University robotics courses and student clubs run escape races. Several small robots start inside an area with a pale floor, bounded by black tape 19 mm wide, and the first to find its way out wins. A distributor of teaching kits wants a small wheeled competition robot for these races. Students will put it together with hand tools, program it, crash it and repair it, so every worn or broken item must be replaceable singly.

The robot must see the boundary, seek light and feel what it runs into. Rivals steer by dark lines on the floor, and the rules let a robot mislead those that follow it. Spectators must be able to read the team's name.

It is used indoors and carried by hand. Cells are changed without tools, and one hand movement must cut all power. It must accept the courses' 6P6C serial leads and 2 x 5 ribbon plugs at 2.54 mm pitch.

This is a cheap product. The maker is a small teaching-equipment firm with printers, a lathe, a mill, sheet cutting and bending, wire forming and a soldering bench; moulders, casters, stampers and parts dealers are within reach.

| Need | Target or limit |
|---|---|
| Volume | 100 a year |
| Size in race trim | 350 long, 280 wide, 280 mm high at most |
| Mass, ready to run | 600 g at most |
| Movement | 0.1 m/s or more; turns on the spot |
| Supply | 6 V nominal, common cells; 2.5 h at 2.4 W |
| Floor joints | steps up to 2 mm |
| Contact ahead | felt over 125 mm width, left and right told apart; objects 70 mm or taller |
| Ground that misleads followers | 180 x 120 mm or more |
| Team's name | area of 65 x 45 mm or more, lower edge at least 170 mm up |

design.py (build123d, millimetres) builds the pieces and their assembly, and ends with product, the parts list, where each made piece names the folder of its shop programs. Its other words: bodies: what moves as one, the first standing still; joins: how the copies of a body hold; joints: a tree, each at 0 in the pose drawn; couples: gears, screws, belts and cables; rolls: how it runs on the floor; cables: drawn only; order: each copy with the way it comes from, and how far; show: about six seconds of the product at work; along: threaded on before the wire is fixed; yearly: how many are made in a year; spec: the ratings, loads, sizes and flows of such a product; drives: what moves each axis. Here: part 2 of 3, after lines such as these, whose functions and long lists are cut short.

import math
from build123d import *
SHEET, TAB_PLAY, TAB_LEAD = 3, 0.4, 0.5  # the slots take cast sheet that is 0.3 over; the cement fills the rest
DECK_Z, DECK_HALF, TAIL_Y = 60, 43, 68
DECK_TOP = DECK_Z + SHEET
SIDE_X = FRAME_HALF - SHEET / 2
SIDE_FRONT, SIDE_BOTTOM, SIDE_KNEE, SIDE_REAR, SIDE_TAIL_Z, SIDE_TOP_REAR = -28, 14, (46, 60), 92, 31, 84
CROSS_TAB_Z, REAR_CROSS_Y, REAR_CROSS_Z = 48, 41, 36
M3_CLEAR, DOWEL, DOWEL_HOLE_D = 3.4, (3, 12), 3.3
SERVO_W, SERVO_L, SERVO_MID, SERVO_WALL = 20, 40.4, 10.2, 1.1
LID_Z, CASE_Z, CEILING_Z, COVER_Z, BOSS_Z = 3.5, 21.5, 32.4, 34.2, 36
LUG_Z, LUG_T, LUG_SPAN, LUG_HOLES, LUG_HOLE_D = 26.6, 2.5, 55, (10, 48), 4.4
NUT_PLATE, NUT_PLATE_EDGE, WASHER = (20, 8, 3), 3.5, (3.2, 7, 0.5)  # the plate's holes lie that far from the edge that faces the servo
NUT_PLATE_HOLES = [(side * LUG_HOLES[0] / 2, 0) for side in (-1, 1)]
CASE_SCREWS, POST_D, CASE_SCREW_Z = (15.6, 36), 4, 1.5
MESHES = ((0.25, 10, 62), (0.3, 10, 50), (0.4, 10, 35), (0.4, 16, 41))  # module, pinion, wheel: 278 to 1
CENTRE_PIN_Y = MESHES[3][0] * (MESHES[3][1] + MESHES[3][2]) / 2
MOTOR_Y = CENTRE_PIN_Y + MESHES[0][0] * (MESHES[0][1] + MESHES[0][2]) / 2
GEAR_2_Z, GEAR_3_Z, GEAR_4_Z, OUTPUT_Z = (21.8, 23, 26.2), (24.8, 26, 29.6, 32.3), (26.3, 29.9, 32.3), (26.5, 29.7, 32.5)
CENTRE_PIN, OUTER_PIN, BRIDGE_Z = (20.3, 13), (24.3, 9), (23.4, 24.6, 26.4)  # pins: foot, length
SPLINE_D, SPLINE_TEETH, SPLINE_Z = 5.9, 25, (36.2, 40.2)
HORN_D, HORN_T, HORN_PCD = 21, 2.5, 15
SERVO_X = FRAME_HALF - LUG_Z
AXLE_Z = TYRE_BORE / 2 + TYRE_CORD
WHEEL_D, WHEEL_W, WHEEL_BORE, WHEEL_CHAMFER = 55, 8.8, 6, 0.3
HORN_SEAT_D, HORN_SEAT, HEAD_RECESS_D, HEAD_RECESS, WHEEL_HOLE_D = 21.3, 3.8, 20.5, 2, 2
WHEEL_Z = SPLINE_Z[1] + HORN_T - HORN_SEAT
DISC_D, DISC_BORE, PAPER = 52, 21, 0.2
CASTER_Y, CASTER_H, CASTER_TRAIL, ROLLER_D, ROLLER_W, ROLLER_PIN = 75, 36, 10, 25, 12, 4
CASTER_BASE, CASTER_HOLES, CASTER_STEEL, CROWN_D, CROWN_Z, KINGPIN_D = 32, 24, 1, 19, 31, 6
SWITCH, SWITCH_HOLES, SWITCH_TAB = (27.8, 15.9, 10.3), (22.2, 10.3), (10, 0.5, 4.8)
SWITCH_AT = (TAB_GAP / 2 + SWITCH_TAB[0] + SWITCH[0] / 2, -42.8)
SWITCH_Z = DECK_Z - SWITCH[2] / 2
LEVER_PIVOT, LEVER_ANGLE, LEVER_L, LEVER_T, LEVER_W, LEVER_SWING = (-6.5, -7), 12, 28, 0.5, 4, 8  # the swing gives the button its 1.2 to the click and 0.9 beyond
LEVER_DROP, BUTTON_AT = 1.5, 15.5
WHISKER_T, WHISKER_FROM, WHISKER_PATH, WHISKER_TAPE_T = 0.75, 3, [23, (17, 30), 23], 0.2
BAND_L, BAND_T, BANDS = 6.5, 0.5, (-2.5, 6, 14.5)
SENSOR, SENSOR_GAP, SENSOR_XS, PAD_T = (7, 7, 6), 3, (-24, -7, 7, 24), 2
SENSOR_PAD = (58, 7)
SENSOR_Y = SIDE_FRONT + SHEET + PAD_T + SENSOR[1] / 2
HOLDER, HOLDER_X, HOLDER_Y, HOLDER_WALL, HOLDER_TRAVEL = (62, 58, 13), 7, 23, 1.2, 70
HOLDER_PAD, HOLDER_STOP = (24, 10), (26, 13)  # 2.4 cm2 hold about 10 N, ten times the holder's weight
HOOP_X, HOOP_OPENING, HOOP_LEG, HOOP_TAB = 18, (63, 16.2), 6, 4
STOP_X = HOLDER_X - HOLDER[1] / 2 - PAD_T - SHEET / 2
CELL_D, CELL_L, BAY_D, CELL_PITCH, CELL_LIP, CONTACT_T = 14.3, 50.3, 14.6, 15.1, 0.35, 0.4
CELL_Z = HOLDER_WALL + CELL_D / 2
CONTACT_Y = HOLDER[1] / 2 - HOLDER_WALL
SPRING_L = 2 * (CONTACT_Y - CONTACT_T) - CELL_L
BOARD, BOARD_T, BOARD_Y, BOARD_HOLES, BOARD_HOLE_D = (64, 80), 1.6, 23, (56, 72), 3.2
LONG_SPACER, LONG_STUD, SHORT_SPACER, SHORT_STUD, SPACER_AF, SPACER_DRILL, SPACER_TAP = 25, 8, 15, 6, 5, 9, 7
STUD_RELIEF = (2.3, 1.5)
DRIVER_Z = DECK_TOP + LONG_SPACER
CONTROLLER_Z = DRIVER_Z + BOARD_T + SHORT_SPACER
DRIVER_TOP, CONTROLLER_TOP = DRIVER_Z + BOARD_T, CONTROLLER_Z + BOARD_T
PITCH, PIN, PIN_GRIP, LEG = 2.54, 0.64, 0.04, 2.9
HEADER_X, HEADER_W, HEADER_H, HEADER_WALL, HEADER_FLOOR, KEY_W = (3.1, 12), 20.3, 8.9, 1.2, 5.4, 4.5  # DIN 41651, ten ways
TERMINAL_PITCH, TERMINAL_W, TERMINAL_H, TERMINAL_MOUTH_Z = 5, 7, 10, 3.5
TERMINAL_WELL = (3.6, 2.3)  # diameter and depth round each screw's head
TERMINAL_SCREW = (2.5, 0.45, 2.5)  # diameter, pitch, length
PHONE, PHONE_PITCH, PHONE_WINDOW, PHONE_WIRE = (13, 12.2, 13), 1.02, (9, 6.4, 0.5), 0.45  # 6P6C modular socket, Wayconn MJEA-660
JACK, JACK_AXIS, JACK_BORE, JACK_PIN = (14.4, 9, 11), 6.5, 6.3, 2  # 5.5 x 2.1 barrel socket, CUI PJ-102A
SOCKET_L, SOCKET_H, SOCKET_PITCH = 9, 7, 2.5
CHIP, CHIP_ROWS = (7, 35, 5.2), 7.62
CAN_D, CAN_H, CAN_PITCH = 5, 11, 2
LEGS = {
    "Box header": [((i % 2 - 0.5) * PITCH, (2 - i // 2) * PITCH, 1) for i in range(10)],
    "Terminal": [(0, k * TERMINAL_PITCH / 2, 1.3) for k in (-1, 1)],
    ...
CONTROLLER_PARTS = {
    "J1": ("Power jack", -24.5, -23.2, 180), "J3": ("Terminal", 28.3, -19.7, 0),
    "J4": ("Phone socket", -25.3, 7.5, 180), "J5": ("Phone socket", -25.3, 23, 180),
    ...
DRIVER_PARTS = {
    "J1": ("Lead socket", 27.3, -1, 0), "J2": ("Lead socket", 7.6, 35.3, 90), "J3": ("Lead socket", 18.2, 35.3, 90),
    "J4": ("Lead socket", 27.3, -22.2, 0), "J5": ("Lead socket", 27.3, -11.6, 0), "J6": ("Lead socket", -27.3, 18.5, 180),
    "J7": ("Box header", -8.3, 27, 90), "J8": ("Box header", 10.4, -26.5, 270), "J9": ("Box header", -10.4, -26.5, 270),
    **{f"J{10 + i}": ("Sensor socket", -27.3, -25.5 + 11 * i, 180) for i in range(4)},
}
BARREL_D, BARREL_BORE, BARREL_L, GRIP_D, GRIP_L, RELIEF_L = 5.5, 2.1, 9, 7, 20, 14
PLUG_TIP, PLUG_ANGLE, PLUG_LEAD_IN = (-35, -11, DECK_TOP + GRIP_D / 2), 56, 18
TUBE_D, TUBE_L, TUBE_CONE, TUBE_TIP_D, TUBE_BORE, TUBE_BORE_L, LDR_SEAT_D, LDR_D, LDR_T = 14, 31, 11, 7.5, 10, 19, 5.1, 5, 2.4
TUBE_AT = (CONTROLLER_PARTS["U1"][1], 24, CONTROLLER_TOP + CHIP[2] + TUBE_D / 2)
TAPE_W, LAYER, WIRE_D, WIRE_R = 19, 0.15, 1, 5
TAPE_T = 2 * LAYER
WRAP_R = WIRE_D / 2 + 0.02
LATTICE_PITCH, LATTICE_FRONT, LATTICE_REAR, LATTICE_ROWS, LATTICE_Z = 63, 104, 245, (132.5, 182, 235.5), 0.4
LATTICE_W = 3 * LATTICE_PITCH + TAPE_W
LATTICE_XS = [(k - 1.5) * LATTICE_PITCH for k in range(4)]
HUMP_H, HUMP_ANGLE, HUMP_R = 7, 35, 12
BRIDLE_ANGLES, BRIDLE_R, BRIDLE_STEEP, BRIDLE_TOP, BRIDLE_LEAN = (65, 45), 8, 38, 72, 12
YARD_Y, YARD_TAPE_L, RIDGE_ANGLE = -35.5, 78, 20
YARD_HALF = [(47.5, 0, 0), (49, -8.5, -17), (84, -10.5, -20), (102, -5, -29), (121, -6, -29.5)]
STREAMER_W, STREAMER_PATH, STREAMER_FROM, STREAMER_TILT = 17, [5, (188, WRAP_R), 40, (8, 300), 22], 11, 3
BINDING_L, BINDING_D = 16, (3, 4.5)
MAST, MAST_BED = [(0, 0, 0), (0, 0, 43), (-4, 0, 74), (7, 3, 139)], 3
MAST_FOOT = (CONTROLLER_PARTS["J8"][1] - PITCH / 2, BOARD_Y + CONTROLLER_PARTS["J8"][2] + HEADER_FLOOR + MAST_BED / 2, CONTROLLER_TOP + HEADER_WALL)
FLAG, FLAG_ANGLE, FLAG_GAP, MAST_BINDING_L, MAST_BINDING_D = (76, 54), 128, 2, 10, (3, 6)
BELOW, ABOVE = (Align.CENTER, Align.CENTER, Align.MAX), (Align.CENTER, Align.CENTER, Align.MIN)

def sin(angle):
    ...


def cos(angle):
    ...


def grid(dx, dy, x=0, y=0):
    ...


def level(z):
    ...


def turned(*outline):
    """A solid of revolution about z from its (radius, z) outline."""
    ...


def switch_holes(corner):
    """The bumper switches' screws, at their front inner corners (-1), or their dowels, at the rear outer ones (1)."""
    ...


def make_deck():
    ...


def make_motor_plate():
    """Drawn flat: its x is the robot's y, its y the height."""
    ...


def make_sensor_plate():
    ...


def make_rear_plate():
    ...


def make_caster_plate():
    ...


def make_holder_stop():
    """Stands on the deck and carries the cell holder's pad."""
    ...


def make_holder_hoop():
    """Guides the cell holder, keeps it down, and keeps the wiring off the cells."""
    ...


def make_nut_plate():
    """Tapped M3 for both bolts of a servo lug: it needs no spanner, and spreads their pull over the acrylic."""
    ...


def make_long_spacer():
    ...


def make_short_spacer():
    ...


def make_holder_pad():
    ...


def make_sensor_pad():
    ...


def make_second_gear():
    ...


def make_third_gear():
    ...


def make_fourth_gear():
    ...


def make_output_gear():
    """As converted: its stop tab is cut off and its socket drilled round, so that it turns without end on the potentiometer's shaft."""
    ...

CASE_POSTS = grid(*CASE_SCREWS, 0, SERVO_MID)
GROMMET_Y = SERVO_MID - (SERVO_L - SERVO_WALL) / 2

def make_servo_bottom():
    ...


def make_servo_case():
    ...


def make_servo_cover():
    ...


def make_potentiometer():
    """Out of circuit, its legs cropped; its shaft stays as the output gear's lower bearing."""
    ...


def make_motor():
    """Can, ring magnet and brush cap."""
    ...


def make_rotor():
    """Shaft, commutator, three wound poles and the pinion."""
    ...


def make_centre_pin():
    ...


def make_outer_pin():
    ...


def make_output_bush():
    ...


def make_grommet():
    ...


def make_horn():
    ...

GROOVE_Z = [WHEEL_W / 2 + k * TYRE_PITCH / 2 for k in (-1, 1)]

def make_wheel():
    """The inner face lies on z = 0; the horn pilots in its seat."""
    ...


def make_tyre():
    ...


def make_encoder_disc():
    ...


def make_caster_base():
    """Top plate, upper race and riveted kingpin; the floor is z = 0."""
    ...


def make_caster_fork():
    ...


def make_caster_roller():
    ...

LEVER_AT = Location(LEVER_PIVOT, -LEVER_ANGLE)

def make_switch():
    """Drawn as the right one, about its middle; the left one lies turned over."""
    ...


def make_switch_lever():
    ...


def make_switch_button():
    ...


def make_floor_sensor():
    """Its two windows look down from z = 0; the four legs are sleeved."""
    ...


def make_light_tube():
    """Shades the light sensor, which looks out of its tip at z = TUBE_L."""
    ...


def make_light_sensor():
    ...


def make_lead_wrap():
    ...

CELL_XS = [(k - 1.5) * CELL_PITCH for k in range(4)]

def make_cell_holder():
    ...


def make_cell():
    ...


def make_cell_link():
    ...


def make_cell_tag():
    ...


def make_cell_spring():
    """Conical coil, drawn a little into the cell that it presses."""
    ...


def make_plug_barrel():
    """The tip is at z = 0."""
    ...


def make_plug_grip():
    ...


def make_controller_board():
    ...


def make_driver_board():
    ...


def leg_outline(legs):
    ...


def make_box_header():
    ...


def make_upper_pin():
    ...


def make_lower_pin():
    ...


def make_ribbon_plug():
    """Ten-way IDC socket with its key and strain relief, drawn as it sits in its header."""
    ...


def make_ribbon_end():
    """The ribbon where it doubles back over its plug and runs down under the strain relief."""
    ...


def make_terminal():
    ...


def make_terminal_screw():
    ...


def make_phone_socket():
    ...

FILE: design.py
def make_phone_contact():
    """The length of a contact wire that lies in the socket's window."""
    with BuildPart() as contact_wire:
        Box(PHONE_WINDOW[0], PHONE_WIRE, PHONE_WIRE, align=ABOVE)
    return contact_wire.part


def make_power_jack():
    legs, front = leg_outline(LEGS["Power jack"][:2]), JACK[0] / 2
    with BuildPart() as jack:
        Box(*JACK[:2], JACK_AXIS, align=ABOVE)
        with Locations((0, 0, JACK_AXIS)):
            Cylinder(4, JACK[0], rotation=(0, 90, 0))
        with Locations((front, 0)):
            Box(3.5, *JACK[1:], align=(Align.MAX, Align.CENTER, Align.MIN))
        extrude(legs, -LEG)
        with BuildSketch(Plane.YZ.offset(front)), Locations((0, JACK_AXIS)):
            Circle(JACK_BORE / 2)
        extrude(amount=-BARREL_L, mode=Mode.SUBTRACT)
        with BuildSketch(Plane.YZ.offset(front - BARREL_L)), Locations((0, JACK_AXIS)):
            Circle(JACK_PIN / 2)
        extrude(amount=BARREL_L - 1.5)
    return jack.part


def make_jack_tab():
    """The jack's third contact, which runs down its side."""
    x, y, _ = LEGS["Power jack"][2]
    thick = 2 * y - JACK[1]
    with BuildPart() as tab:
        with Locations((x, y)):
            Box(2.6, thick, 4, align=ABOVE)
            Box(1.2, thick, LEG, align=BELOW)
    return tab.part


def socket_width(piece):
    return (len(LEGS[piece]) + 1) * SOCKET_PITCH


def wire_socket(piece):
    """Keyed, with its mouth at the board's edge."""
    legs, width = leg_outline(LEGS[piece]), socket_width(piece)
    with BuildPart() as socket:
        Box(SOCKET_L, width, SOCKET_H, align=ABOVE)
        extrude(legs, -LEG)
        with Locations((SOCKET_L / 2, 0, SOCKET_H / 2)):
            Box(6, width - 1.6, SOCKET_H - 2, align=(Align.MAX, Align.CENTER, Align.CENTER), mode=Mode.SUBTRACT)
            Box(6, 2, SOCKET_H, align=(Align.MAX, Align.CENTER, Align.MIN), mode=Mode.SUBTRACT)
    return socket.part


def wire_plug(piece):
    """Drawn as it sits in that socket."""
    with BuildPart() as plug:
        with Locations((SOCKET_L / 2 - 6, 0, SOCKET_H / 2)):
            Box(7, socket_width(piece) - 1.6 + PIN_GRIP, SOCKET_H - 2, align=(Align.MIN, Align.CENTER, Align.CENTER))
            Box(7, 1.8, SOCKET_H / 2, align=(Align.MIN, Align.CENTER, Align.MIN))
        with Locations(*[(SOCKET_L / 2 + 1, y, SOCKET_H / 2) for _, y, _ in LEGS[piece]]):
            Box(4, 1.9, 2.4, mode=Mode.SUBTRACT)
    return plug.part


def make_sensor_socket():
    return wire_socket("Sensor socket")


def make_sensor_plug():
    return wire_plug("Sensor socket")


def make_lead_socket():
    return wire_socket("Lead socket")


def make_lead_plug():
    return wire_plug("Lead socket")


def make_jumper():
    legs = leg_outline(LEGS["Jumper"])
    with BuildPart() as jumper:
        Box(PITCH, 3 * PITCH, 8.5, align=ABOVE)
        chamfer(jumper.edges().group_by(Axis.Z)[-1], 0.4)
        extrude(legs, -LEG)
    return jumper.part


def make_capacitor():
    legs, r = leg_outline(LEGS["Capacitor"]), CAN_D / 2
    can = turned((0, 0), (r - 0.3, 0), (r, 0.3), (r, 1.2), (r - 0.3, 1.7), (r, 2.2), (r, CAN_H - 0.4), (r - 0.4, CAN_H), (r - 0.8, CAN_H), (r - 0.8, CAN_H - 0.15), (0, CAN_H - 0.15))
    with BuildPart() as capacitor:
        add(can)
        extrude(legs, -LEG)
    return capacitor.part


def make_microcontroller():
    """DIP-28, 0.3 inch, in a low socket."""
    legs = leg_outline(LEGS["Microcontroller"])
    with BuildPart() as chip:
        Box(*CHIP, align=ABOVE)
        Box(CHIP_ROWS + 2, CHIP[1] + 0.6, 2, align=ABOVE)
        extrude(legs, -LEG)
        with Locations(*[(x, y, 2) for x, y, _ in LEGS["Microcontroller"]]):
            Box(0.8, 1.3, 1.8, align=ABOVE)
        with Locations((0, CHIP[1] / 2, CHIP[2])):
            Cylinder(1, 0.6, align=BELOW, mode=Mode.SUBTRACT)
    return chip.part


# ---------------------------------------------------------------- tape, wire and paper
# A strip's path alternates straight lengths with bends (angle, inside radius); a positive angle turns up.

def reach(path, thick=TAPE_T):
    """Run and rise of the strip's underside from end to end."""
    x = z = heading = 0
    for step in path:
        if isinstance(step, tuple):
            angle, r = step
            r = r + thick if angle > 0 else -r
            x, z, heading = x + r * (sin(heading + angle) - sin(heading)), z + r * (cos(heading) - cos(heading + angle)), heading + angle
        else:
            x, z = x + step * cos(heading), z + step * sin(heading)
    return x, z


def strip(path, width=TAPE_W, thick=TAPE_T):
    with BuildPart() as band:
        with BuildSketch(Plane.XZ):
            with BuildLine():
                ends = []
                for face in (0, thick):
                    at, heading = Vector(0, face), 0
                    for step in path:
                        if isinstance(step, tuple):
                            angle, r = step
                            edge = JernArc(at, (cos(heading), sin(heading)), r + (thick - face if angle > 0 else face), angle)
                            heading += angle
                        else:
                            edge = PolarLine(at, step, heading)
                        at = edge @ 1
                    ends.append(at)
                Line((0, 0), (0, thick))
                Line(*ends)
            make_face()
        extrude(amount=width / 2, both=True)
    return band.part


def lapped(path, laps, width=TAPE_W):
    """A strip across the lattice. Its top layer lies adhesive down; the backing layer under it stops short of each lap (x from the middle, height, length)."""
    whole = strip(path, width)
    with BuildPart() as band:
        add(whole)
        for x, z, length in laps:
            with Locations((LATTICE_W / 2 + x, 0, z + LAYER)):
                Box(length, 2 * width, 2 * TAPE_T, align=BELOW, mode=Mode.SUBTRACT)
    return band.part


def spanning(length, middle):
    """The path middle, between two flat ends that bring it to that length."""
    end = (length - reach(middle)[0]) / 2
    return [end, *middle, end]


def ridge(height, angle, foot_r, crest_r):
    slope = (height - (foot_r + TAPE_T + crest_r) * (1 - cos(angle))) / sin(angle)
    return [(angle, foot_r), slope, (-2 * angle, crest_r), slope, (angle, foot_r)]


def bridle_middle():
    steep, gentle = BRIDLE_ANGLES
    climb = lambda length: [(steep, BRIDLE_R), BRIDLE_STEEP, (gentle - steep, BRIDLE_R), length, (-gentle, BRIDLE_R)]
    up = climb((DECK_TOP - LATTICE_Z - TAPE_T - reach(climb(0))[1]) / sin(gentle))
    return [*up, BRIDLE_TOP, *up[::-1]]


def flag_fold():
    """Round the mast and pinched flat on both sides of the flag, the shorter leg in front."""
    angle, r, uneven = 15, 1, 3
    slope = (WRAP_R * cos(angle) - PAPER / 2 - (r + TAPE_T) * (1 - cos(angle))) / sin(angle)
    leg = (TAPE_W - 2 * slope - math.radians(2 * angle) * r - math.radians(180 + 2 * angle) * (WRAP_R + TAPE_T / 2)) / 2
    return [leg - uneven, (-angle, r), slope, (180 + 2 * angle, WRAP_R), slope, (-angle, r), leg + uneven]


OUTER_STRIP_L, INNER_STRIP_L = LATTICE_REAR - LATTICE_FRONT, LATTICE_REAR - LATTICE_ROWS[0] + TAPE_W / 2
MIDDLE_STRIP_PATH = spanning(LATTICE_W, ridge(HUMP_H, HUMP_ANGLE, BRIDLE_R, HUMP_R))
BRIDLE_PATH = spanning(LATTICE_W, bridle_middle())
YARD_TAPE_PATH = spanning(TAPE_W, ridge(WIRE_D / 2 + WRAP_R, RIDGE_ANGLE, 1, WRAP_R))
FLAG_TAPE_PATH = flag_fold()
LAPS = [(x, 0, TAPE_W) for x in LATTICE_XS]
YARD = [(-x, y, z) for x, y, z in YARD_HALF[::-1]] + YARD_HALF


def make_outer_strip():
    return strip([OUTER_STRIP_L])


def make_inner_strip():
    return strip([INNER_STRIP_L])


def make_cross_strip():
    return lapped([LATTICE_W], LAPS)


def make_middle_strip():
    return lapped(MIDDLE_STRIP_PATH, LAPS)


def make_bridle():
    """Lies on the outer strips and leans forward over the deck's tail, so that one face sticks to all three."""
    rise = DECK_TOP - LATTICE_Z - TAPE_T
    arch = lapped(BRIDLE_PATH, [LAPS[0], LAPS[-1], (0, rise, BRIDLE_TOP)], TAPE_W + 2 * BRIDLE_LEAN)
    with BuildPart() as bridle:
        add(arch)
        with BuildSketch(Plane.YZ):
            Polygon((-TAPE_W / 2, 0), (TAPE_W / 2, 0), (TAPE_W / 2 - BRIDLE_LEAN, rise + TAPE_T), (-TAPE_W / 2 - BRIDLE_LEAN, rise + TAPE_T), align=None)
        extrude(amount=LATTICE_W, mode=Mode.INTERSECT)
    return bridle.part


def make_streamer():
    return strip(STREAMER_PATH, STREAMER_W)


def make_yard_tape():
    return strip(YARD_TAPE_PATH, YARD_TAPE_L)


def make_flag_tape():
    return strip(FLAG_TAPE_PATH, FLAG[1])


def make_whisker():
    return strip(WHISKER_PATH, LEVER_W, WHISKER_T)


def make_whisker_tape():
    """Double-sided, between the whisker's straight root and its lever."""
    return strip(WHISKER_PATH[:1], LEVER_W, WHISKER_TAPE_T)


def make_whisker_band():
    with BuildPart() as band:
        with BuildSketch(Plane.YZ):
            RectangleRounded(LEVER_W + 2 * BAND_T, WHISKER_T + 2 * BAND_T, BAND_T)
            Rectangle(LEVER_W, WHISKER_T, mode=Mode.SUBTRACT)
        extrude(amount=BAND_L)
    return band.part


def bent_wire(corners):
    with BuildPart() as wire:
        with BuildLine() as centre:
            FilletPolyline(*corners, radius=WIRE_R)
        with BuildSketch(Plane(corners[0], z_dir=Vector(corners[1]) - Vector(corners[0]))):
            Circle(WIRE_D / 2)
        sweep(path=centre.wire())
    return wire.part


def make_yard():
    return bent_wire(YARD)


def make_mast():
    return bent_wire(MAST)


def make_mast_bed():
    """Hot melt round the mast's foot, between two pairs of the spare header's pins"""
    with BuildPart() as bed:
        with BuildSketch():
            Rectangle(PITCH - PIN, MAST_BED)
            Circle(WIRE_D / 2, mode=Mode.SUBTRACT)
        extrude(amount=HEADER_H - HEADER_WALL)
    return bed.part


def binding(length, diameters):
    return turned((WIRE_D / 2, 0), (diameters[0] / 2, 0), (diameters[1] / 2, length - 3), (diameters[1] / 2 - 0.5, length), (WIRE_D / 2, length))


def make_yard_binding():
    return binding(BINDING_L, BINDING_D)


def make_mast_binding():
    return binding(MAST_BINDING_L, MAST_BINDING_D)


def make_flag():
    with BuildPart() as flag:
        Box(*FLAG, PAPER, align=Align.MIN)
    return flag.part


# ---------------------------------------------------------------- standard fasteners

def pan_screw(d, length, head_d, head_h, point=0.0, slotted=False):
    tip = point or 0.12 * d
    body = turned((0, -length), (d / 2 - (0.4 * d if point else tip), -length), (d / 2, tip - length), (d / 2, 0), (head_d / 2, 0), (head_d / 2, head_h), (0, head_h))
    with BuildPart() as screw:
        add(body)
        fillet(screw.edges().group_by(Axis.Z)[-1], head_h * (0.3 if slotted else 0.55))
        with Locations((0, 0, head_h)):
            for size in [(head_d, 0.8)] if slotted else [(0.5 * head_d, 0.13 * head_d), (0.13 * head_d, 0.5 * head_d)]:
                Box(*size, head_h / 2, align=BELOW, mode=Mode.SUBTRACT)
    return screw.part


def socket_screw(body, top, key, depth):
    with BuildPart() as screw:
        add(body)
        with BuildSketch(level(top)):
            RegularPolygon(key / 2, 6, major_radius=False)
        extrude(amount=-depth, mode=Mode.SUBTRACT)
    return screw.part


def nut(d, flats, height, collar=0.0):
    """Hexagon nut; the collar holds a lock nut's nylon insert."""
    crown = turned((d / 2, 0), (flats / 2, 0), (0.6 * flats, 0.18 * height), (0.6 * flats, 0.82 * height), (flats / 2, height), (d / 2, height))
    insert = collar and turned((d / 2, height), (0.475 * flats, height), (0.475 * flats, height + 0.6 * collar), (0.4 * flats, height + collar), (d / 2, height + collar))
    with BuildPart() as body:
        with BuildSketch():
            RegularPolygon(flats / 2, 6, major_radius=False)
        extrude(amount=height)
        add(crown, mode=Mode.INTERSECT)
        if collar:
            add(insert)
    return body.part


def make_servo_bolt():
    return socket_screw(turned((0, -10), (1.15, -10), (1.5, -9.65), (1.5, 0), (2.75, 0), (2.75, 2.7), (2.5, 3), (0, 3)), 3, 2.5, 1.65)


def make_dowel():
    r, length = DOWEL[0] / 2, DOWEL[1]
    return turned((0, 0), (r - 0.3, 0), (r, 0.3), (r, length - 0.3), (r - 0.3, length), (0, length))


def make_switch_screw():
    return pan_screw(3, 18, 5.6, 2.4)


def make_caster_screw():
    return pan_screw(3, 10, 5.6, 2.4)


def make_board_screw():
    return pan_screw(3, 6, 5.5, 2, slotted=True)


def make_case_screw():
    return pan_screw(1.6, 25, 3.2, 1.3)


def make_horn_screw():
    return pan_screw(2.2, 9.5, 4.2, 1.8, point=1.8)


def make_wheel_screw():
    return pan_screw(1.6, 8, 3.2, 1.3)


def make_servo_washer():
    bore, outside, thick = WASHER
    return turned((bore / 2, 0), (outside / 2, 0), (outside / 2, thick), (bore / 2, thick))


def make_nut():
    return nut(3, 5.5, 2.4, collar=1.6)


def make_wheel_nut():
    return nut(1.6, 3.2, 1.3)


# ---------------------------------------------------------------- places

SIDES = (-1, 1)  # left and right, seen from the front
FLIP = Rot(180, 0, 0)
SERVOS = [Location((side * SERVO_X, 0, AXLE_Z), (0, side * 90, 0)) for side in SIDES]
WHEELS = [servo * Pos(0, 0, WHEEL_Z) for servo in SERVOS]
LUGS = [servo * Pos(x, y, LUG_Z) for servo in SERVOS for x, y in grid(*LUG_HOLES, 0, SERVO_MID)]
NUT_PLATES = [servo * Location((0, SERVO_MID + end * LUG_HOLES[1] / 2, LUG_Z - SHEET - NUT_PLATE[2]), (0, 0, 90 - 90 * end)) for servo in SERVOS for end in (-1, 1)]
SWITCHES = [Location((side * SWITCH_AT[0], SWITCH_AT[1], SWITCH_Z), (0, 90 - side * 90, 0)) for side in SIDES]
LEVERS = [switch * LEVER_AT for switch in SWITCHES]
WHISKER_TAPES = [lever * Location((WHISKER_FROM, -LEVER_DROP - LEVER_T, 0), (90, 0, 0)) for lever in LEVERS]
WHISKERS = [tape * Pos(0, 0, WHISKER_TAPE_T) for tape in WHISKER_TAPES]
WHISKER_END = WHISKERS[1] * Location((reach(WHISKER_PATH[:2], WHISKER_T)[0], 0, reach(WHISKER_PATH[:2], WHISKER_T)[1]), (0, -WHISKER_PATH[1][0], 0))
STACK = grid(*BOARD_HOLES, 0, BOARD_Y)
CASTER_BOLTS = grid(CASTER_HOLES, CASTER_HOLES, 0, CASTER_Y)
HOLDER_AT = Location((HOLDER_X, HOLDER_Y, DECK_TOP), (0, 0, 90))
CELL_BAY = HOLDER_AT * Pos(0, 0, CELL_Z)
CELL_ENDS = [CELL_BAY * Location((x, way * CONTACT_Y, 0), (way * 90, 0, 0)) for x, way in zip(CELL_XS, (1, -1, 1, -1))]  # each cell's minus end
PLUG_AT = Location(Plane(PLUG_TIP, z_dir=(cos(PLUG_ANGLE), sin(PLUG_ANGLE), 0), x_dir=(sin(PLUG_ANGLE), -cos(PLUG_ANGLE), 0)))
TUBE = Location(TUBE_AT, (90, 0, 0))
YARD_AT = Vector(0, YARD_Y, DECK_TOP + WIRE_D / 2)
MAST_WAY = (Vector(MAST[-1]) - Vector(MAST[-2])).normalized()
FLAG_OUT = MAST_WAY.cross(Vector(cos(FLAG_ANGLE), sin(FLAG_ANGLE))).cross(MAST_WAY).normalized()
HOIST = Location(Plane(Vector(MAST_FOOT) + Vector(MAST[-1]) - MAST_WAY * FLAG[1], FLAG_OUT, FLAG_OUT.cross(MAST_WAY)))  # x along the flag, y up the mast


def seat(board, reference):
    """Where a part stands on the controller or the driver."""
    parts, z = (CONTROLLER_PARTS, CONTROLLER_TOP) if board == "controller" else (DRIVER_PARTS, DRIVER_TOP)
    _, x, y, angle = parts[reference]
    return Location((x, BOARD_Y + y, z), (0, 0, angle))


def seats(piece):
    return [seat(board, ref) for board, parts in (("controller", CONTROLLER_PARTS), ("driver", DRIVER_PARTS)) for ref, part in parts.items() if part[0] == piece]


RIBBON_SEATS = [seat("controller", "J7"), seat("driver", "J8"), seat("controller", "J6"), seat("driver", "J7")]


def upright(x, z=DECK_TOP):
    """A flat piece that stands across the cell holder's way, its left face at x."""
    return Pos(0, HOLDER_Y, z) * Location(Plane.YZ.offset(x))


def screw_seats(reference):
    return [seat("controller", reference) * Pos(x, y, TERMINAL_H - TERMINAL_WELL[1]) for x, y, _ in LEGS[CONTROLLER_PARTS[reference][0]]]


def on_yard(side, leg, along):
    """A point on one leg of the yard, and that leg's way outward."""
    a, b = (YARD_AT + Vector(side * x, y, z) for x, y, z in YARD_HALF[leg:leg + 2])
    return a + (b - a).normalized() * along, (b - a).normalized()


def streamer_place(side):
    spot, way = on_yard(side, 3, STREAMER_FROM)
    hem, (wrap, _) = STREAMER_PATH[:2]
    wire = Location(Plane(spot, Vector(0, 0, 1).cross(way * -side), (0, 0, 1)))
    return wire * Rot(0, wrap - 180 - STREAMER_TILT, 0) * Pos(-hem, 0, -WRAP_R - TAPE_T)


def binding_place(side):
    spot, way = on_yard(side, 2, 1.8)
    return Location(Plane(spot, z_dir=way))


FOLD_X = reach(FLAG_TAPE_PATH[:3])[0] + (WRAP_R + TAPE_T) * sin(-FLAG_TAPE_PATH[1][0])

if __name__ == "__main__":
    motor_plate, long_spacer, short_spacer, m3_nut = make_motor_plate(), make_long_spacer(), make_short_spacer(), make_nut()
    servo_bottom, servo_case, servo_cover, case_screw, grommet = make_servo_bottom(), make_servo_case(), make_servo_cover(), make_case_screw(), make_grommet()
    motor, rotor, potentiometer, centre_pin, outer_pin, output_bush = make_motor(), make_rotor(), make_potentiometer(), make_centre_pin(), make_outer_pin(), make_output_bush()
    second_gear, third_gear, fourth_gear, output_gear = make_second_gear(), make_third_gear(), make_fourth_gear(), make_output_gear()
    servo_bolt, servo_washer, nut_plate, horn, horn_screw = make_servo_bolt(), make_servo_washer(), make_nut_plate(), make_horn(), make_horn_screw()
    wheel, tyre, encoder_disc, wheel_screw, wheel_nut, caster_screw = make_wheel(), make_tyre(), make_encoder_disc(), make_wheel_screw(), make_wheel_nut(), make_caster_screw()
    switch, switch_lever, switch_button, switch_screw, dowel = make_switch(), make_switch_lever(), make_switch_button(), make_switch_screw(), make_dowel()
    whisker, whisker_tape, whisker_band, floor_sensor = make_whisker(), make_whisker_tape(), make_whisker_band(), make_floor_sensor()
    cell, cell_spring, cell_link, cell_tag = make_cell(), make_cell_spring(), make_cell_link(), make_cell_tag()
    board_screw, capacitor, ribbon_plug, ribbon_end = make_board_screw(), make_capacitor(), make_ribbon_plug(), make_ribbon_end()
    box_header, upper_pin, lower_pin = make_box_header(), make_upper_pin(), make_lower_pin()
    holder_pad = make_holder_pad()
    terminal_screw, phone_socket, phone_contact = make_terminal_screw(), make_phone_socket(), make_phone_contact()
    sensor_socket, sensor_plug, lead_socket, lead_plug = make_sensor_socket(), make_sensor_plug(), make_lead_socket(), make_lead_plug()
    outer_strip, inner_strip, cross_strip, streamer, yard_binding = make_outer_strip(), make_inner_strip(), make_cross_strip(), make_streamer(), make_yard_binding()
    assembly = Compound(children=[
        Pos(0, 0, DECK_Z) * make_deck(),  # Deck-1
        *[Location(Plane.YZ.offset(side * SIDE_X - SHEET / 2)) * motor_plate for side in SIDES],  # Motor plate
        Location(Plane.XZ.offset(-SIDE_FRONT - SHEET)) * make_sensor_plate(),  # Sensor plate-1
        Location(Plane.XZ.offset(-REAR_CROSS_Y - SHEET)) * make_rear_plate(),  # Rear plate-1
        Pos(0, CASTER_Y, CASTER_H) * make_caster_plate(),  # Caster plate-1
        *[at * servo_bottom for at in SERVOS],  # Servo bottom
        *[at * servo_case for at in SERVOS],  # Servo case
        *[at * servo_cover for at in SERVOS],  # Servo cover
        *[at * Pos(x, y, CASE_SCREW_Z) * FLIP * case_screw for at in SERVOS for x, y in CASE_POSTS],  # Case screw
        *[at * Pos(0, GROMMET_Y, LID_Z) * grommet for at in SERVOS],  # Grommet
        *[at * Pos(0, MOTOR_Y) * motor for at in SERVOS],  # Motor
        *[at * Pos(0, MOTOR_Y) * rotor for at in SERVOS],  # Rotor
        *[at * potentiometer for at in SERVOS],  # Potentiometer
        *[at * Pos(0, CENTRE_PIN_Y, CENTRE_PIN[0]) * centre_pin for at in SERVOS],  # Centre pin
        *[at * Pos(0, MOTOR_Y, OUTER_PIN[0]) * outer_pin for at in SERVOS],  # Outer pin
        *[at * Pos(0, CENTRE_PIN_Y) * second_gear for at in SERVOS],  # Second gear
        *[at * Pos(0, MOTOR_Y) * third_gear for at in SERVOS],  # Third gear
        *[at * Pos(0, CENTRE_PIN_Y) * fourth_gear for at in SERVOS],  # Fourth gear
        *[at * output_gear for at in SERVOS],  # Output gear
        *[at * output_bush for at in SERVOS],  # Output bush
        *[at * Pos(0, 0, LUG_T + WASHER[2]) * servo_bolt for at in LUGS],  # Servo bolt
        *[at * Pos(0, 0, LUG_T) * servo_washer for at in LUGS],  # Servo washer
        *[at * nut_plate for at in NUT_PLATES],  # Nut plate
        *[at * horn for at in SERVOS],  # Horn
        *[at * Pos(0, 0, SPLINE_Z[1] + HORN_T) * horn_screw for at in SERVOS],  # Horn screw
        *[at * wheel for at in WHEELS],  # Wheel
        *[at * Pos(0, 0, z) * tyre for at in WHEELS for z in GROOVE_Z],  # Tyre
        *[at * Pos(0, 0, WHEEL_W) * encoder_disc for at in WHEELS],  # Encoder disc
        *[at * Rot(0, 0, 90 * k) * Pos(HORN_PCD / 2, 0, WHEEL_W - HEAD_RECESS) * wheel_screw for at in WHEELS for k in range(4)],  # Wheel screw
        *[at * Rot(0, 0, 90 * k) * Pos(HORN_PCD / 2, 0, HORN_SEAT - HORN_T) * FLIP * wheel_nut for at in WHEELS for k in range(4)],  # Wheel nut
        Pos(0, CASTER_Y) * make_caster_base(),  # Caster base-1
        Pos(0, CASTER_Y) * make_caster_fork(),  # Caster fork-1
        Location((0, CASTER_Y + CASTER_TRAIL, ROLLER_D / 2), (0, 90, 0)) * make_caster_roller(),  # Caster roller-1
        *[Pos(x, y, CASTER_H - CASTER_STEEL) * FLIP * caster_screw for x, y in CASTER_BOLTS],  # Caster screw
        *[Pos(x, y, CASTER_H + SHEET) * m3_nut for x, y in CASTER_BOLTS],  # Nut
        *[Pos(x, y, DECK_Z - SWITCH[2]) * FLIP * m3_nut for x, y in switch_holes(-1)],  # Nut
        *[Pos(x, y, DECK_Z) * FLIP * m3_nut for x, y in STACK],  # Nut
        *[at * switch for at in SWITCHES],  # Bumper switch
        *[at * switch_lever for at in LEVERS],  # Switch lever
        *[at * switch_button for at in LEVERS],  # Switch button
        *[Pos(x, y, DECK_TOP) * switch_screw for x, y in switch_holes(-1)],  # Switch screw
        *[Pos(x, y, DECK_TOP - DOWEL[1]) * dowel for x, y in switch_holes(1)],  # Dowel
        *[at * whisker_tape for at in WHISKER_TAPES],  # Whisker tape
        *[at * whisker for at in WHISKERS],  # Whisker
        *[WHISKER_END * Pos(x, 0, WHISKER_T / 2) * whisker_band for x in BANDS],  # Whisker band
        Location((0, SIDE_FRONT + SHEET, SENSOR_GAP + SENSOR_PAD[1] / 2), (-90, 0, 0)) * make_sensor_pad(),  # Sensor pad-1
        *[Pos(x, SENSOR_Y, SENSOR_GAP) * floor_sensor for x in SENSOR_XS],  # Floor sensor
        upright(STOP_X - SHEET / 2) * make_holder_stop(),  # Holder stop-1
        upright(HOOP_X - SHEET / 2) * make_holder_hoop(),  # Holder hoop-1
        *[upright(STOP_X + SHEET / 2 + k * PAD_T / 2, DECK_TOP + HOLDER_STOP[1] / 2) * holder_pad for k in (0, 1)],  # Holder pad
        HOLDER_AT * make_cell_holder(),  # Cell holder-1
        *[CELL_BAY * Location((k * CELL_PITCH, way * CONTACT_Y, 0), (way * 90, 0, 0)) * cell_link for k, way in ((-1, 1), (0, -1), (1, 1))],  # Cell link
        *[CELL_BAY * Location((x, -CONTACT_Y, 0), (-90, 0, 0)) * cell_tag for x in (CELL_XS[0], CELL_XS[3])],  # Cell tag
        *[at * Pos(0, 0, CONTACT_T) * cell_spring for at in CELL_ENDS],  # Cell spring
        *[at * Pos(0, 0, CONTACT_T + SPRING_L) * cell for at in CELL_ENDS],  # Cell
        PLUG_AT * make_plug_barrel(),  # Plug barrel-1
        PLUG_AT * make_plug_grip(),  # Plug grip-1
        *[Pos(x, y, DECK_TOP) * long_spacer for x, y in STACK],  # Long spacer
        *[Pos(x, y, DRIVER_TOP) * short_spacer for x, y in STACK],  # Short spacer
        Pos(0, BOARD_Y, DRIVER_Z) * make_driver_board(),  # Driver board-1
        Pos(0, BOARD_Y, CONTROLLER_Z) * make_controller_board(),  # Controller board-1
        *[Pos(x, y, CONTROLLER_TOP) * board_screw for x, y in STACK],  # Board screw
        *[at * box_header for at in seats("Box header")],  # Box header
        *[at * Pos(0, k * PITCH) * upper_pin for at in seats("Box header") for k in range(-2, 3)],  # Upper pin
        *[at * Pos(0, k * PITCH) * lower_pin for at in seats("Box header") for k in range(-2, 3)],  # Lower pin
        *[at * capacitor for at in seats("Capacitor")],  # Capacitor
        *[at * ribbon_plug for at in RIBBON_SEATS],  # Ribbon plug
        *[at * ribbon_end for at in RIBBON_SEATS],  # Ribbon end
        seat("controller", "J3") * make_terminal(),  # Terminal-1
        *[at * terminal_screw for at in screw_seats("J3")],  # Terminal screw
        *[at * phone_socket for at in seats("Phone socket")],  # Phone socket
        *[at * Pos(0, y, PHONE[2] - PHONE_WINDOW[2]) * phone_contact for at in seats("Phone socket") for _, y, _ in LEGS["Phone socket"]],  # Phone contact
        seat("controller", "J1") * make_power_jack(),  # Power jack-1
        seat("controller", "J1") * make_jack_tab(),  # Jack tab-1
        seat("controller", "J10") * make_jumper(),  # Jumper-1
        seat("controller", "U1") * make_microcontroller(),  # Microcontroller-1
        *[at * sensor_socket for at in seats("Sensor socket")],  # Sensor socket
        *[at * sensor_plug for at in seats("Sensor socket")],  # Sensor plug
        *[at * lead_socket for at in seats("Lead socket")],  # Lead socket
        *[at * lead_plug for at in seats("Lead socket")],  # Lead plug
        TUBE * make_light_tube(),  # Light tube-1
        TUBE * Pos(0, 0, TUBE_L - LDR_T + 0.8) * make_light_sensor(),  # Light sensor-1
        Pos() * make_lead_wrap(),  # Lead wrap-1
        Pos(YARD_AT) * make_yard(),  # Yard-1
        Location((0, YARD_Y - TAPE_W / 2, DECK_TOP), (0, 0, 90)) * make_yard_tape(),  # Yard tape-1
        *[streamer_place(side) * streamer for side in SIDES],  # Streamer
        *[binding_place(side) * yard_binding for side in SIDES],  # Yard binding
        *[Location((x, LATTICE_FRONT, LATTICE_Z), (0, 0, 90)) * outer_strip for x in LATTICE_XS[::3]],  # Outer strip
        *[Location((x, LATTICE_REAR - INNER_STRIP_L, LATTICE_Z), (0, 0, 90)) * inner_strip for x in LATTICE_XS[1:3]],  # Inner strip
        *[Pos(-LATTICE_W / 2, y, LATTICE_Z + LAYER) * cross_strip for y in LATTICE_ROWS[::2]],  # Cross strip
        Pos(-LATTICE_W / 2, LATTICE_ROWS[1], LATTICE_Z + LAYER) * make_middle_strip(),  # Middle strip-1
        Pos(-LATTICE_W / 2, LATTICE_FRONT + TAPE_W / 2, LATTICE_Z + LAYER) * make_bridle(),  # Bridle-1
        Pos(MAST_FOOT) * make_mast(),  # Mast-1
        Pos(MAST_FOOT) * make_mast_bed(),  # Mast bed-1
        HOIST * Pos(FLAG_GAP, 0, -PAPER / 2) * make_flag(),  # Flag-1
        HOIST * Location((FOLD_X, FLAG[1] / 2, -PAPER / 2 - TAPE_T), (0, 0, 180)) * make_flag_tape(),  # Flag tape-1
        HOIST * Location((0, -MAST_BINDING_L, 0), (-90, 0, 0)) * make_mast_binding(),  # Mast binding-1
    ])


def made(folder, material, finish, **more):
    return {"folder": folder, "material": material, "finish": finish, **more}


def bought(name, material, finish, grams, **more):
    return {"bought": name, "material": material, "finish": finish, "grams": grams, **more}


def thread(d, pitch, start, end, male=False):
    return {"male": male, "d": d, "pitch": pitch, "from": list(start), "to": list(end)}


def terminal_threads(piece):
    (d, pitch, length), seat_z = TERMINAL_SCREW, TERMINAL_H - TERMINAL_WELL[1]
    return [thread(d, pitch, (x, y, seat_z), (x, y, seat_z - length)) for x, y, _ in LEGS[piece]]


def spacer_threads(length, stud):
    return [thread(3, 0.5, (0, 0, -STUD_RELIEF[1]), (0, 0, -stud), male=True), thread(3, 0.5, (0, 0, length), (0, 0, length - SPACER_TAP))]


def tape_cut(length, layers=2, trimmed=""):
    """Lengths of stock tape, cut with scissors and laid by hand; the piece is drawn as it drapes."""
    return bought(f"{TAPE_NAME}, {layers} x {length:.0f} off the roll{trimmed}", "PVC", TAPE, round(layers * length * TAPE_W * LAYER * 0.0014, 1), flexible=True)


def strip_length(path):
    return sum(math.radians(abs(step[0])) * (step[1] + LAYER) if isinstance(step, tuple) else step for step in path)


BLACK, WHITE, TAPE, ACRYLIC = "black plastic", "#ecebe4 plastic", "#141414 plastic", "#0c0c0d plastic"

SERVO_NAME = "Futaba S3003 standard servo, 4.8 V, 0.7 A stalled"
CASTER_NAME = "swivel caster 25 mm, plate 32 x 32"
SWITCH_NAME = "V3 lever microswitch 5 A, 0.5 N at the lever"
HOLDER_NAME = "cell holder 4 x AA, flat, with springs and leads"
PLUG_NAME = "DC barrel plug 5.5 x 2.1, 2.5 A"
HEADER_NAME = "box header 2 x 5, 2.54 mm, right angle, 1 A"
RIBBON_NAME = "IDC plug 2 x 5 with strain relief, crimped on ribbon cable"
TERMINAL_NAME = "screw terminal 2 ways, 5 mm, 10 A"
TERMINAL_THREAD = thread(*TERMINAL_SCREW[:2], (0, 0, 0), (0, 0, -TERMINAL_SCREW[2]), male=True)
PHONE_NAME = "modular socket 6P6C, right angle, with pegs, Wayconn MJEA-660"
JACK_NAME = "DC barrel socket 5.5 x 2.1, 2.5 A, CUI PJ-102A"
TAPE_NAME = f"PVC insulating tape {TAPE_W} x {LAYER}"
WOUND_TAPE = TAPE_NAME + ", wound"

PIECES = {
    "Deck": made("deck", "acrylic", ACRYLIC),
    "Motor plate": made("motor_plate", "acrylic", ACRYLIC),
    "Sensor plate": made("sensor_plate", "acrylic", ACRYLIC),
    "Rear plate": made("rear_plate", "acrylic", ACRYLIC),
    "Caster plate": made("caster_plate", "acrylic", ACRYLIC),
    "Holder stop": made("holder_stop", "acrylic", ACRYLIC),
    "Holder hoop": made("holder_hoop", "acrylic", ACRYLIC),
    "Nut plate": made("nut_plate", "mild steel S235", "zinc steel", threads=[thread(3, 0.5, (x, y, NUT_PLATE[2]), (x, y, 0)) for x, y in NUT_PLATE_HOLES]),
    "Wheel": made("wheel", "acrylic", ACRYLIC),
    "Encoder disc": made("encoder_disc", "card", "#c9c7c0 card"),
    "Long spacer": made("long_spacer", "brass C360", "nickel", threads=spacer_threads(LONG_SPACER, LONG_STUD)),
    "Short spacer": made("short_spacer", "brass C360", "nickel", threads=spacer_threads(SHORT_SPACER, SHORT_STUD)),
    "Controller board": made("controller_board", "FR4", "green"),
    "Driver board": made("driver_board", "FR4", "green"),
    "Light tube": made("light_tube", "PVC", "#232326 plastic"),
    "Whisker": made("whisker", "PET", "#d8d0bc plastic", flexible=True),
    "Yard": made("yard", "stainless spring steel 301", "stainless steel"),
    "Mast": made("mast", "stainless spring steel 301", "stainless steel"),
    "Flag": made("flag", "card", "#e6e3e6 card", flexible=True),
    "Outer strip": tape_cut(OUTER_STRIP_L),
    "Inner strip": tape_cut(INNER_STRIP_L),
    "Cross strip": tape_cut(LATTICE_W),
    "Middle strip": tape_cut(strip_length(MIDDLE_STRIP_PATH)),
    "Bridle": tape_cut(strip_length(BRIDLE_PATH)),
    "Streamer": tape_cut(strip_length(STREAMER_PATH), trimmed=f", trimmed to {STREAMER_W} wide"),
    "Yard tape": tape_cut(YARD_TAPE_L),
    "Flag tape": tape_cut(FLAG[1]),
    # Each servo is bought whole; its parts are drawn because the builder opens and converts it
    "Servo bottom": bought(SERVO_NAME, "ABS", BLACK, 1.4),
    "Servo case": bought(SERVO_NAME, "ABS", BLACK, 4.8),
    "Servo cover": bought(SERVO_NAME, "ABS", BLACK, 3.8, threads=[thread(1.6, 0.35, (x, y, CASE_Z), (x, y, CASE_Z + 7)) for x, y in CASE_POSTS]),
    "Case screw": bought(SERVO_NAME, "steel C45", "zinc steel", 0.4, threads=[thread(1.6, 0.35, (0, 0, -17), (0, 0, -25), male=True)]),
    "Grommet": bought(SERVO_NAME, "rubber", "black rubber", 0.1),
    "Motor": bought(SERVO_NAME, "steel DC01", "zinc steel", 14),
    "Rotor": bought(SERVO_NAME, "steel DC01", "copper", 6),
    "Potentiometer": bought(SERVO_NAME, "PBT-GF30", BLACK, 1.3),
    "Centre pin": bought(SERVO_NAME, "steel C45", "steel", 0.2),
    "Outer pin": bought(SERVO_NAME, "steel C45", "steel", 0.1),
    "Second gear": bought(SERVO_NAME, "PA6", WHITE, 0.3),
    "Third gear": bought(SERVO_NAME, "PA6", WHITE, 0.4),
    "Fourth gear": bought(SERVO_NAME, "PA6", WHITE, 0.5),
    "Output gear": bought(SERVO_NAME, "PA6", WHITE, 1),
    "Output bush": bought(SERVO_NAME, "brass C360", "brass", 0.5),
    "Horn": bought("round servo horn 21 mm, 25-tooth spline", "PA6", BLACK, 1.2),
    "Horn screw": {"bought": "TAPPING 2.2x9.5"},
    "Wheel screw": {"bought": "ISO7045 M1.6x8"},
    "Wheel nut": {"bought": "ISO4032 M1.6"},
    "Tyre": bought("O-ring 48 x 3, NBR 70, drawn stretched on its wheel", "rubber NBR", "black rubber", 1.4),
    "Servo bolt": {"bought": "ISO4762 M3x10", "finish": "blackened steel"},
    "Servo washer": {"bought": "ISO7089 M3", "finish": "blackened steel"},
    "Caster base": bought(CASTER_NAME, "steel DC01", "zinc steel", 8),
    "Caster fork": bought(CASTER_NAME, "steel DC01", "zinc steel", 7),
    "Caster roller": bought(CASTER_NAME, "PP", BLACK, 4),
    "Caster screw": {"bought": "ISO7045 M3x10"},
    "Nut": {"bought": "ISO10511 M3"},
    "Bumper switch": bought(SWITCH_NAME, "PBT-GF30", BLACK, 5.5),
    "Switch lever": bought(SWITCH_NAME, "stainless steel 304", "stainless steel", 0.5),
    "Switch button": bought(SWITCH_NAME, "PBT-GF30", BLACK, 0.1),
    "Switch screw": {"bought": "ISO7045 M3x18"},
    "Dowel": {"bought": "ISO2338 3x12"},
    "Whisker tape": bought(f"double-sided PET tape {LEVER_W} x {WHISKER_TAPE_T}, {WHISKER_PATH[0]} off the roll", "PET", "#d8d0bc plastic", 0.02, flexible=True),
    "Whisker band": bought(WOUND_TAPE, "PVC", TAPE, 0.05),
    "Yard binding": bought(WOUND_TAPE + " on wire", "PVC", TAPE, 0.2),
    "Mast binding": bought(WOUND_TAPE + " on the mast", "PVC", TAPE, 0.2),
    "Lead wrap": bought(WOUND_TAPE + " round a lead", "PVC", TAPE, 4),
    "Mast bed": bought("hot-melt glue, poured", "TPE", BLACK, 0.04),
    "Sensor pad": made("sensor_pad", "fabric", "black fabric"),
    "Holder pad": made("holder_pad", "fabric", "black fabric"),
    "Floor sensor": bought("CNY70 reflective infrared sensor, 20 mA", "PC", "#1b2440 plastic", 0.7),
    "Light sensor": bought("light-dependent resistor 5 mm, 10 k", "ceramic", "#d9a08c plastic", 0.2),
    "Cell holder": bought(HOLDER_NAME, "ABS", BLACK, 11),
    "Cell link": bought(HOLDER_NAME, "steel DC01", "nickel", 0.3),
    "Cell tag": bought(HOLDER_NAME, "steel DC01", "nickel", 0.1),
    "Cell spring": bought(HOLDER_NAME, "spring steel", "nickel", 0.1, flexible=True),
    "Cell": {"bought": "CELL AA"},
    "Plug barrel": bought(PLUG_NAME, "brass C360", "nickel", 1.5),
    "Plug grip": bought(PLUG_NAME, "PVC", "#262626 plastic", 1.5),
    "Board screw": bought("ISO1207 M3x6 slotted cheese head screw", "steel C45", "zinc steel", 0.6, threads=[thread(3, 0.5, (0, 0, 0), (0, 0, -6), male=True)]),
    "Box header": bought(HEADER_NAME, "PBT-GF30", BLACK, 1.1),
    "Upper pin": bought(HEADER_NAME, "brass C260", "gold", 0.07),
    "Lower pin": bought(HEADER_NAME, "brass C260", "gold", 0.05),
    "Capacitor": bought("electrolytic capacitor 22 uF 25 V, 5 x 11", "aluminium 1050-H14", "#1f62c4 plastic", 0.5),
    "Ribbon plug": bought(RIBBON_NAME, "PBT-GF30", BLACK, 1.4),
    "Ribbon end": bought(RIBBON_NAME, "PVC", "#a9adb3 plastic", 0.2),
    "Terminal": bought(TERMINAL_NAME, "PA6", WHITE, 1.2, threads=terminal_threads("Terminal")),
    "Terminal screw": bought(TERMINAL_NAME, "steel C45", "zinc steel", 0.2, threads=[TERMINAL_THREAD]),
    "Phone socket": bought(PHONE_NAME, "PBT-GF30", "#2c2c2c plastic", 1.9),
    "Phone contact": bought(PHONE_NAME, "phosphor bronze", "gold", 0.02),
    "Power jack": bought(JACK_NAME, "PBT-GF30", BLACK, 1.4),
    "Jack tab": bought(JACK_NAME, "brass C260", "nickel", 0.05),
    "Jumper": bought("pin header 1 x 3 with jumper, 3 A", "PBT-GF30", "#e0481c plastic", 0.3),
    "Microcontroller": bought("PIC16F876A, DIP-28, in a socket", "bakelite", BLACK, 3.5),
    "Sensor socket": bought("wire-to-board socket 3 ways, 2.5 mm, side entry, 3 A", "PA6", "#e4dfcc plastic", 0.4),
    "Sensor plug": bought("wire-to-board plug 3 ways, 2.5 mm, keyed, 3 A", "PA6", "#e4dfcc plastic", 0.2),
    "Lead socket": bought("wire-to-board socket 2 ways, 2.5 mm, side entry, 3 A", "PA6", "#e4dfcc plastic", 0.3),
    "Lead plug": bought("wire-to-board plug 2 ways, 2.5 mm, keyed, 3 A", "PA6", "#e4dfcc plastic", 0.15),
}


def copies(piece, *numbers):
    return [f"{piece}-{n}" for n in numbers]


def four_of(piece, side):
    return copies(piece, *range(4 * side - 3, 4 * side + 1))


def pins_of(header):
    return [name for row in ("Upper pin", "Lower pin") for name in copies(row, *range(5 * header - 4, 5 * header + 1))]


NAMES = ("left", "right")
HEADER_BOARDS = ["Controller board-1"] * 4 + ["Driver board-1"] * 3
RIBBON_HEADERS = (2, 6, 1, 5)
ON_CONTROLLER = ["Terminal-1", "Phone socket-1", "Phone socket-2", "Power jack-1", "Jack tab-1", "Jumper-1", "Microcontroller-1", *copies("Capacitor", 1, 2, 3, 4, 5)]
ON_DRIVER = copies("Lead socket", *range(1, 7)) + copies("Sensor socket", 1, 2, 3, 4)
IN_HOLDER = ["Cell holder-1", *copies("Cell link", 1, 2, 3), *copies("Cell tag", 1, 2), *copies("Cell spring", 1, 2, 3, 4)]
BODIES = {"frame": [], "battery": [*IN_HOLDER, *copies("Cell", 1, 2, 3, 4), "Holder pad-2"], "caster fork": ["Caster fork-1"], "caster roller": ["Caster roller-1"]}
JOINTS = [
    {"name": "caster swivel", "type": "hinge", "on": "frame", "moves": "caster fork", "at": [0, CASTER_Y, CROWN_Z], "axis": [0, 0, 1]},
    {"name": "caster roller", "type": "hinge", "on": "caster fork", "moves": "caster roller", "at": [0, CASTER_Y + CASTER_TRAIL, ROLLER_D / 2], "axis": [1, 0, 0]},
    # The holder is a drawer: it meets its stop with the two halves of its hook-and-loop pad face on, and a pull on its end frees it for fresh cells
    {"name": "battery", "type": "slide", "on": "frame", "moves": "battery", "at": [HOLDER_X, HOLDER_Y, DECK_TOP], "axis": [1, 0, 0], "range": [0, HOLDER_TRAVEL],
     "comes_out": True, "holds_by": copies("Holder pad", 1, 2)},
]
JOINS = [
    # Frame, in gap-filling acrylic cement
    *[[plate, side, "glue"] for side in copies("Motor plate", 1, 2) for plate in ("Deck-1", "Sensor plate-1", "Rear plate-1", "Caster plate-1")],
    *[[piece, "Deck-1", "glue"] for piece in ("Sensor plate-1", "Rear plate-1", "Holder stop-1", "Holder hoop-1", "Dowel-1", "Dowel-2")],
    # Each pad is two halves of hook-and-loop tape, stuck on by their backs; the sensors' pad is drawn mated, and they part from it by hand
    ["Sensor pad-1", "Sensor plate-1", "glue"], *[[sensor, "Sensor pad-1", "glue"] for sensor in copies("Floor sensor", 1, 2, 3, 4)],
    ["Holder pad-1", "Holder stop-1", "glue"], ["Holder pad-2", "Cell holder-1", "glue"],
    *[[cell_copy, "Cell holder-1", "snap"] for cell_copy in copies("Cell", 1, 2, 3, 4)],
    *[[pin, board, "solder"] for n, board in enumerate(HEADER_BOARDS, 1) for pin in pins_of(n)],
    *[[part, "Controller board-1", "solder"] for part in ON_CONTROLLER],
    *[[part, "Driver board-1", "solder"] for part in ON_DRIVER],
    # Plugs hold by their spring contacts and pull off by hand
    *[[f"Ribbon plug-{n}", pin, "press"] for n, header in enumerate(RIBBON_HEADERS, 1) for pin in pins_of(header)],
    *[[f"Sensor plug-{n}", f"Sensor socket-{n}", "press"] for n in range(1, 5)], *[[f"Lead plug-{n}", f"Lead socket-{n}", "press"] for n in range(1, 7)],
    # Tube, yard and mast are bedded in hot melt, which peels off again; the beads under tube and yard are not drawn
    ["Light sensor-1", "Light tube-1", "glue"], ["Light tube-1", "Microcontroller-1", "glue"], ["Yard-1", "Deck-1", "glue"], ["Mast-1", "Mast bed-1", "glue"], ["Mast bed-1", "Box header-3", "glue"],
    # Insulating tape holds by its own adhesive. On yard and flag both layers face the work; lattice and streamers are backed, adhesive to adhesive, except where they stick on
    ["Lead wrap-1", "Light tube-1", "glue"], ["Yard tape-1", "Deck-1", "glue"], ["Yard-1", "Yard tape-1", "glue"],
    *[[piece, "Yard-1", "glue"] for piece in copies("Streamer", 1, 2) + copies("Yard binding", 1, 2)],
    *[[cross, along, "glue"] for cross in ("Cross strip-1", "Cross strip-2", "Middle strip-1") for along in copies("Outer strip", 1, 2) + copies("Inner strip", 1, 2)],
    *[["Bridle-1", piece, "glue"] for piece in ("Outer strip-1", "Outer strip-2", "Deck-1")],
    ["Flag tape-1", "Mast-1", "glue"], ["Flag-1", "Flag tape-1", "glue"], ["Mast binding-1", "Mast-1", "glue"],
    *[[band, "Whisker-2", "glue"] for band in copies("Whisker band", 1, 2, 3)],
]
COUPLES, DRIVES = [], []
for n, (name, side, servo, lever) in enumerate(zip(NAMES, SIDES, SERVOS, LEVERS), 1):
    train = [("wheel", "Output gear", 0), ("fourth gear", "Fourth gear", CENTRE_PIN_Y), ("third gear", "Third gear", MOTOR_Y), ("second gear", "Second gear", CENTRE_PIN_Y), ("rotor", "Rotor", MOTOR_Y)]
    for joint, piece, y in train:
        BODIES[f"{name} {joint}"] = [f"{piece}-{n}"]
        JOINTS.append({"name": f"{name} {joint}", "type": "hinge", "on": "frame", "moves": f"{name} {joint}", "at": list((servo * Pos(0, y, OUTPUT_Z[1])).position), "axis": [1, 0, 0]})
    for (drive, wheel_piece, _), (follows, pinion_piece, _), (_, small, large) in zip(train, train[1:], MESHES[::-1]):
        COUPLES.append({"follows": f"{name} {follows}", "drive": f"{name} {drive}", "ratio": -large / small, "between": [f"{pinion_piece}-{n}", f"{wheel_piece}-{n}"]})
    BODIES[f"{name} wheel"] += [f"Horn-{n}", f"Horn screw-{n}", f"Wheel-{n}", f"Encoder disc-{n}", *copies("Tyre", 2 * n - 1, 2 * n), *four_of("Wheel screw", n), *four_of("Wheel nut", n)]
    DRIVES.append({"joint": f"{name} wheel", "by": [f"Motor-{n}", f"Rotor-{n}"], "rated": 0.1, "peak": 0.31, "speed": 260})
    BODIES[f"{name} bumper"] = [f"Switch lever-{n}", f"Switch button-{n}", f"Whisker tape-{n}", f"Whisker-{n}"] + copies("Whisker band", 1, 2, 3) * (side > 0)
    # What the robot runs into presses the lever, and the switch's own spring returns it
    JOINTS.append({"name": f"{name} bumper", "type": "hinge", "on": "frame", "moves": f"{name} bumper", "at": list(lever.position), "axis": [0, 0, side], "range": [0, LEVER_SWING], "holds_by": "load"})
    JOINS += [[tyre_copy, f"Wheel-{n}", "press"] for tyre_copy in copies("Tyre", 2 * n - 1, 2 * n)]  # they grip by their stretch
    JOINS += [[nut_copy, screw_copy, "glue"] for nut_copy, screw_copy in zip(four_of("Wheel nut", n), four_of("Wheel screw", n))]  # a thread locker that is safe on acrylic
    JOINS += [[f"Encoder disc-{n}", f"Wheel-{n}", "glue"], [f"Whisker tape-{n}", f"Switch lever-{n}", "glue"], [f"Whisker-{n}", f"Whisker tape-{n}", "glue"]]


def plug_swing():
    """The one turn that brings the loose plug from the deck into line with its jack: a point on the axis, the axis and the angle."""
    tip, way, ready = Vector(PLUG_TIP), Vector(cos(PLUG_ANGLE), sin(PLUG_ANGLE)), (seat("controller", "J1") * Pos(JACK[0] / 2 + PLUG_LEAD_IN, 0, JACK_AXIS)).position
    axis = (ready - tip).cross(Vector(1, 0) - way).normalized()
    square = lambda v: v - axis * v.dot(axis)
    angle = square(way).get_signed_angle(square(Vector(1, 0)), axis)
    centre = (tip + ready) / 2 + axis.cross(ready - tip) / 2 * cos(angle / 2) / sin(angle / 2)
    return centre, axis, angle


SWING_AT, SWING_AXIS, SWING = plug_swing()
BODIES["battery plug"] = ["Plug barrel-1", "Plug grip-1"]
# The plug is free on its leads and a hand carries it to the jack
JOINTS.append({"name": "plug", "type": "turn-slide", "on": "frame", "moves": "battery plug", "at": list(SWING_AT), "axis": [1, 0, 0], "after": {"plug.turn": SWING}, "about": list(SWING_AXIS),
               "range": {"slide": [0, PLUG_LEAD_IN + BARREL_L], "turn": sorted((0, SWING))}, "loose": True})

# ---------------------------------------------------------------- wiring
# Rail VBAT: four LR6 cells, 4.5 to 6 V, 0.4 A running and 1.7 A at most. Holder > barrel plug (the on/off switch and the only stop) > controller J1 > P-channel MOSFET Q3
#   > resettable fuse F1, 1.5 A > terminal J3 > red and black link > driver J1 > the bridge. A bench supply comes in by J1 too, on a lead with the same plug:
#   neither source can feed the other, and Q3 blocks a reversed one.
# Rails VCC: on each board a boost converter (from 2 V in) holds 6 V at a 5 V regulator; 0.03 A for the PIC16F876A and MAX232, 0.08 A for the 40106 and the sensors.
#   Reversing both motors on 4.5 V behind 1 ohm leaves VBAT at 2.8 V, on which converters and bridge still work.
# Left and right motor: DRV8833 bridges B and A (2.7 to 10.8 V, 1.5 A, with a thermal cut-out), each limited to 0.74 A, driver J2 and J3, a red and a black lead each;
#   steered by RB1 to RB4 on the side ribbon. Their currents reach RA3 and RA5 on the rear ribbon, so that the program sees a stall.
# Four floor sensors: driver J10 to J13, a three-core cable each > 40106 > RB0, RB5, RB6, RB7 on the side ribbon. All face the floor; none reads the encoder discs.
# Left and right bumper: driver J4 and J5, two leads each, soldered to the common and the closing tab > 40106 > RA1, RA2 on the rear ribbon.
# Light sensor: driver J6, two leads in the tape wrap > divider > RA0 on the rear ribbon.
# Every lead to the driver ends in a keyed plug at the board's edge, which goes in and out with the controller in place.
RED_PVC, BLACK_PVC, GREY_PVC = "#c8321e plastic", "#161616 plastic", "#a9adb3 plastic"
LEAD_D, LINK_D, SENSOR_CABLE_D, BATTERY_LEAD_D = 1.1, 1.3, 1.5, 1.7
MOUTH_Z, LOOP_X, UNDER_BOARD_Z, MOTOR_RUN_Z, SENSOR_RUN_Z, BUMPER_RUN_Z = DRIVER_TOP + SOCKET_H / 2, 38, 83, 45, 50, 47.5
PLUG_CRIMP_X = SOCKET_L / 2 - 0.9


def rounded_way(corners, bend):
    """Points and headings along a run whose corners are rounded, by the radius bend where there is room."""
    spots = [Vector(c) for c in corners]
    legs = [b - a for a, b in zip(spots, spots[1:])]
    room = [leg.length * (0.98 if k in (0, len(legs) - 1) else 0.49) for k, leg in enumerate(legs)]
    ways = [leg.normalized() for leg in legs]
    way = [(spots[0], ways[0])]
    for k, corner in enumerate(spots[1:-1]):
        back = min(room[k], room[k + 1], bend * math.tan(math.radians(ways[k].get_angle(ways[k + 1])) / 2))
        way += [(corner - ways[k] * back, ways[k]), (corner + ways[k + 1] * back, ways[k + 1])]
    way.append((spots[-1], ways[-1]))
    return [way[0]] + [b for a, b in zip(way, way[1:-1]) if (b[0] - a[0]).length > 1 and (b[0] - way[-1][0]).length > 1] + [way[-1]]
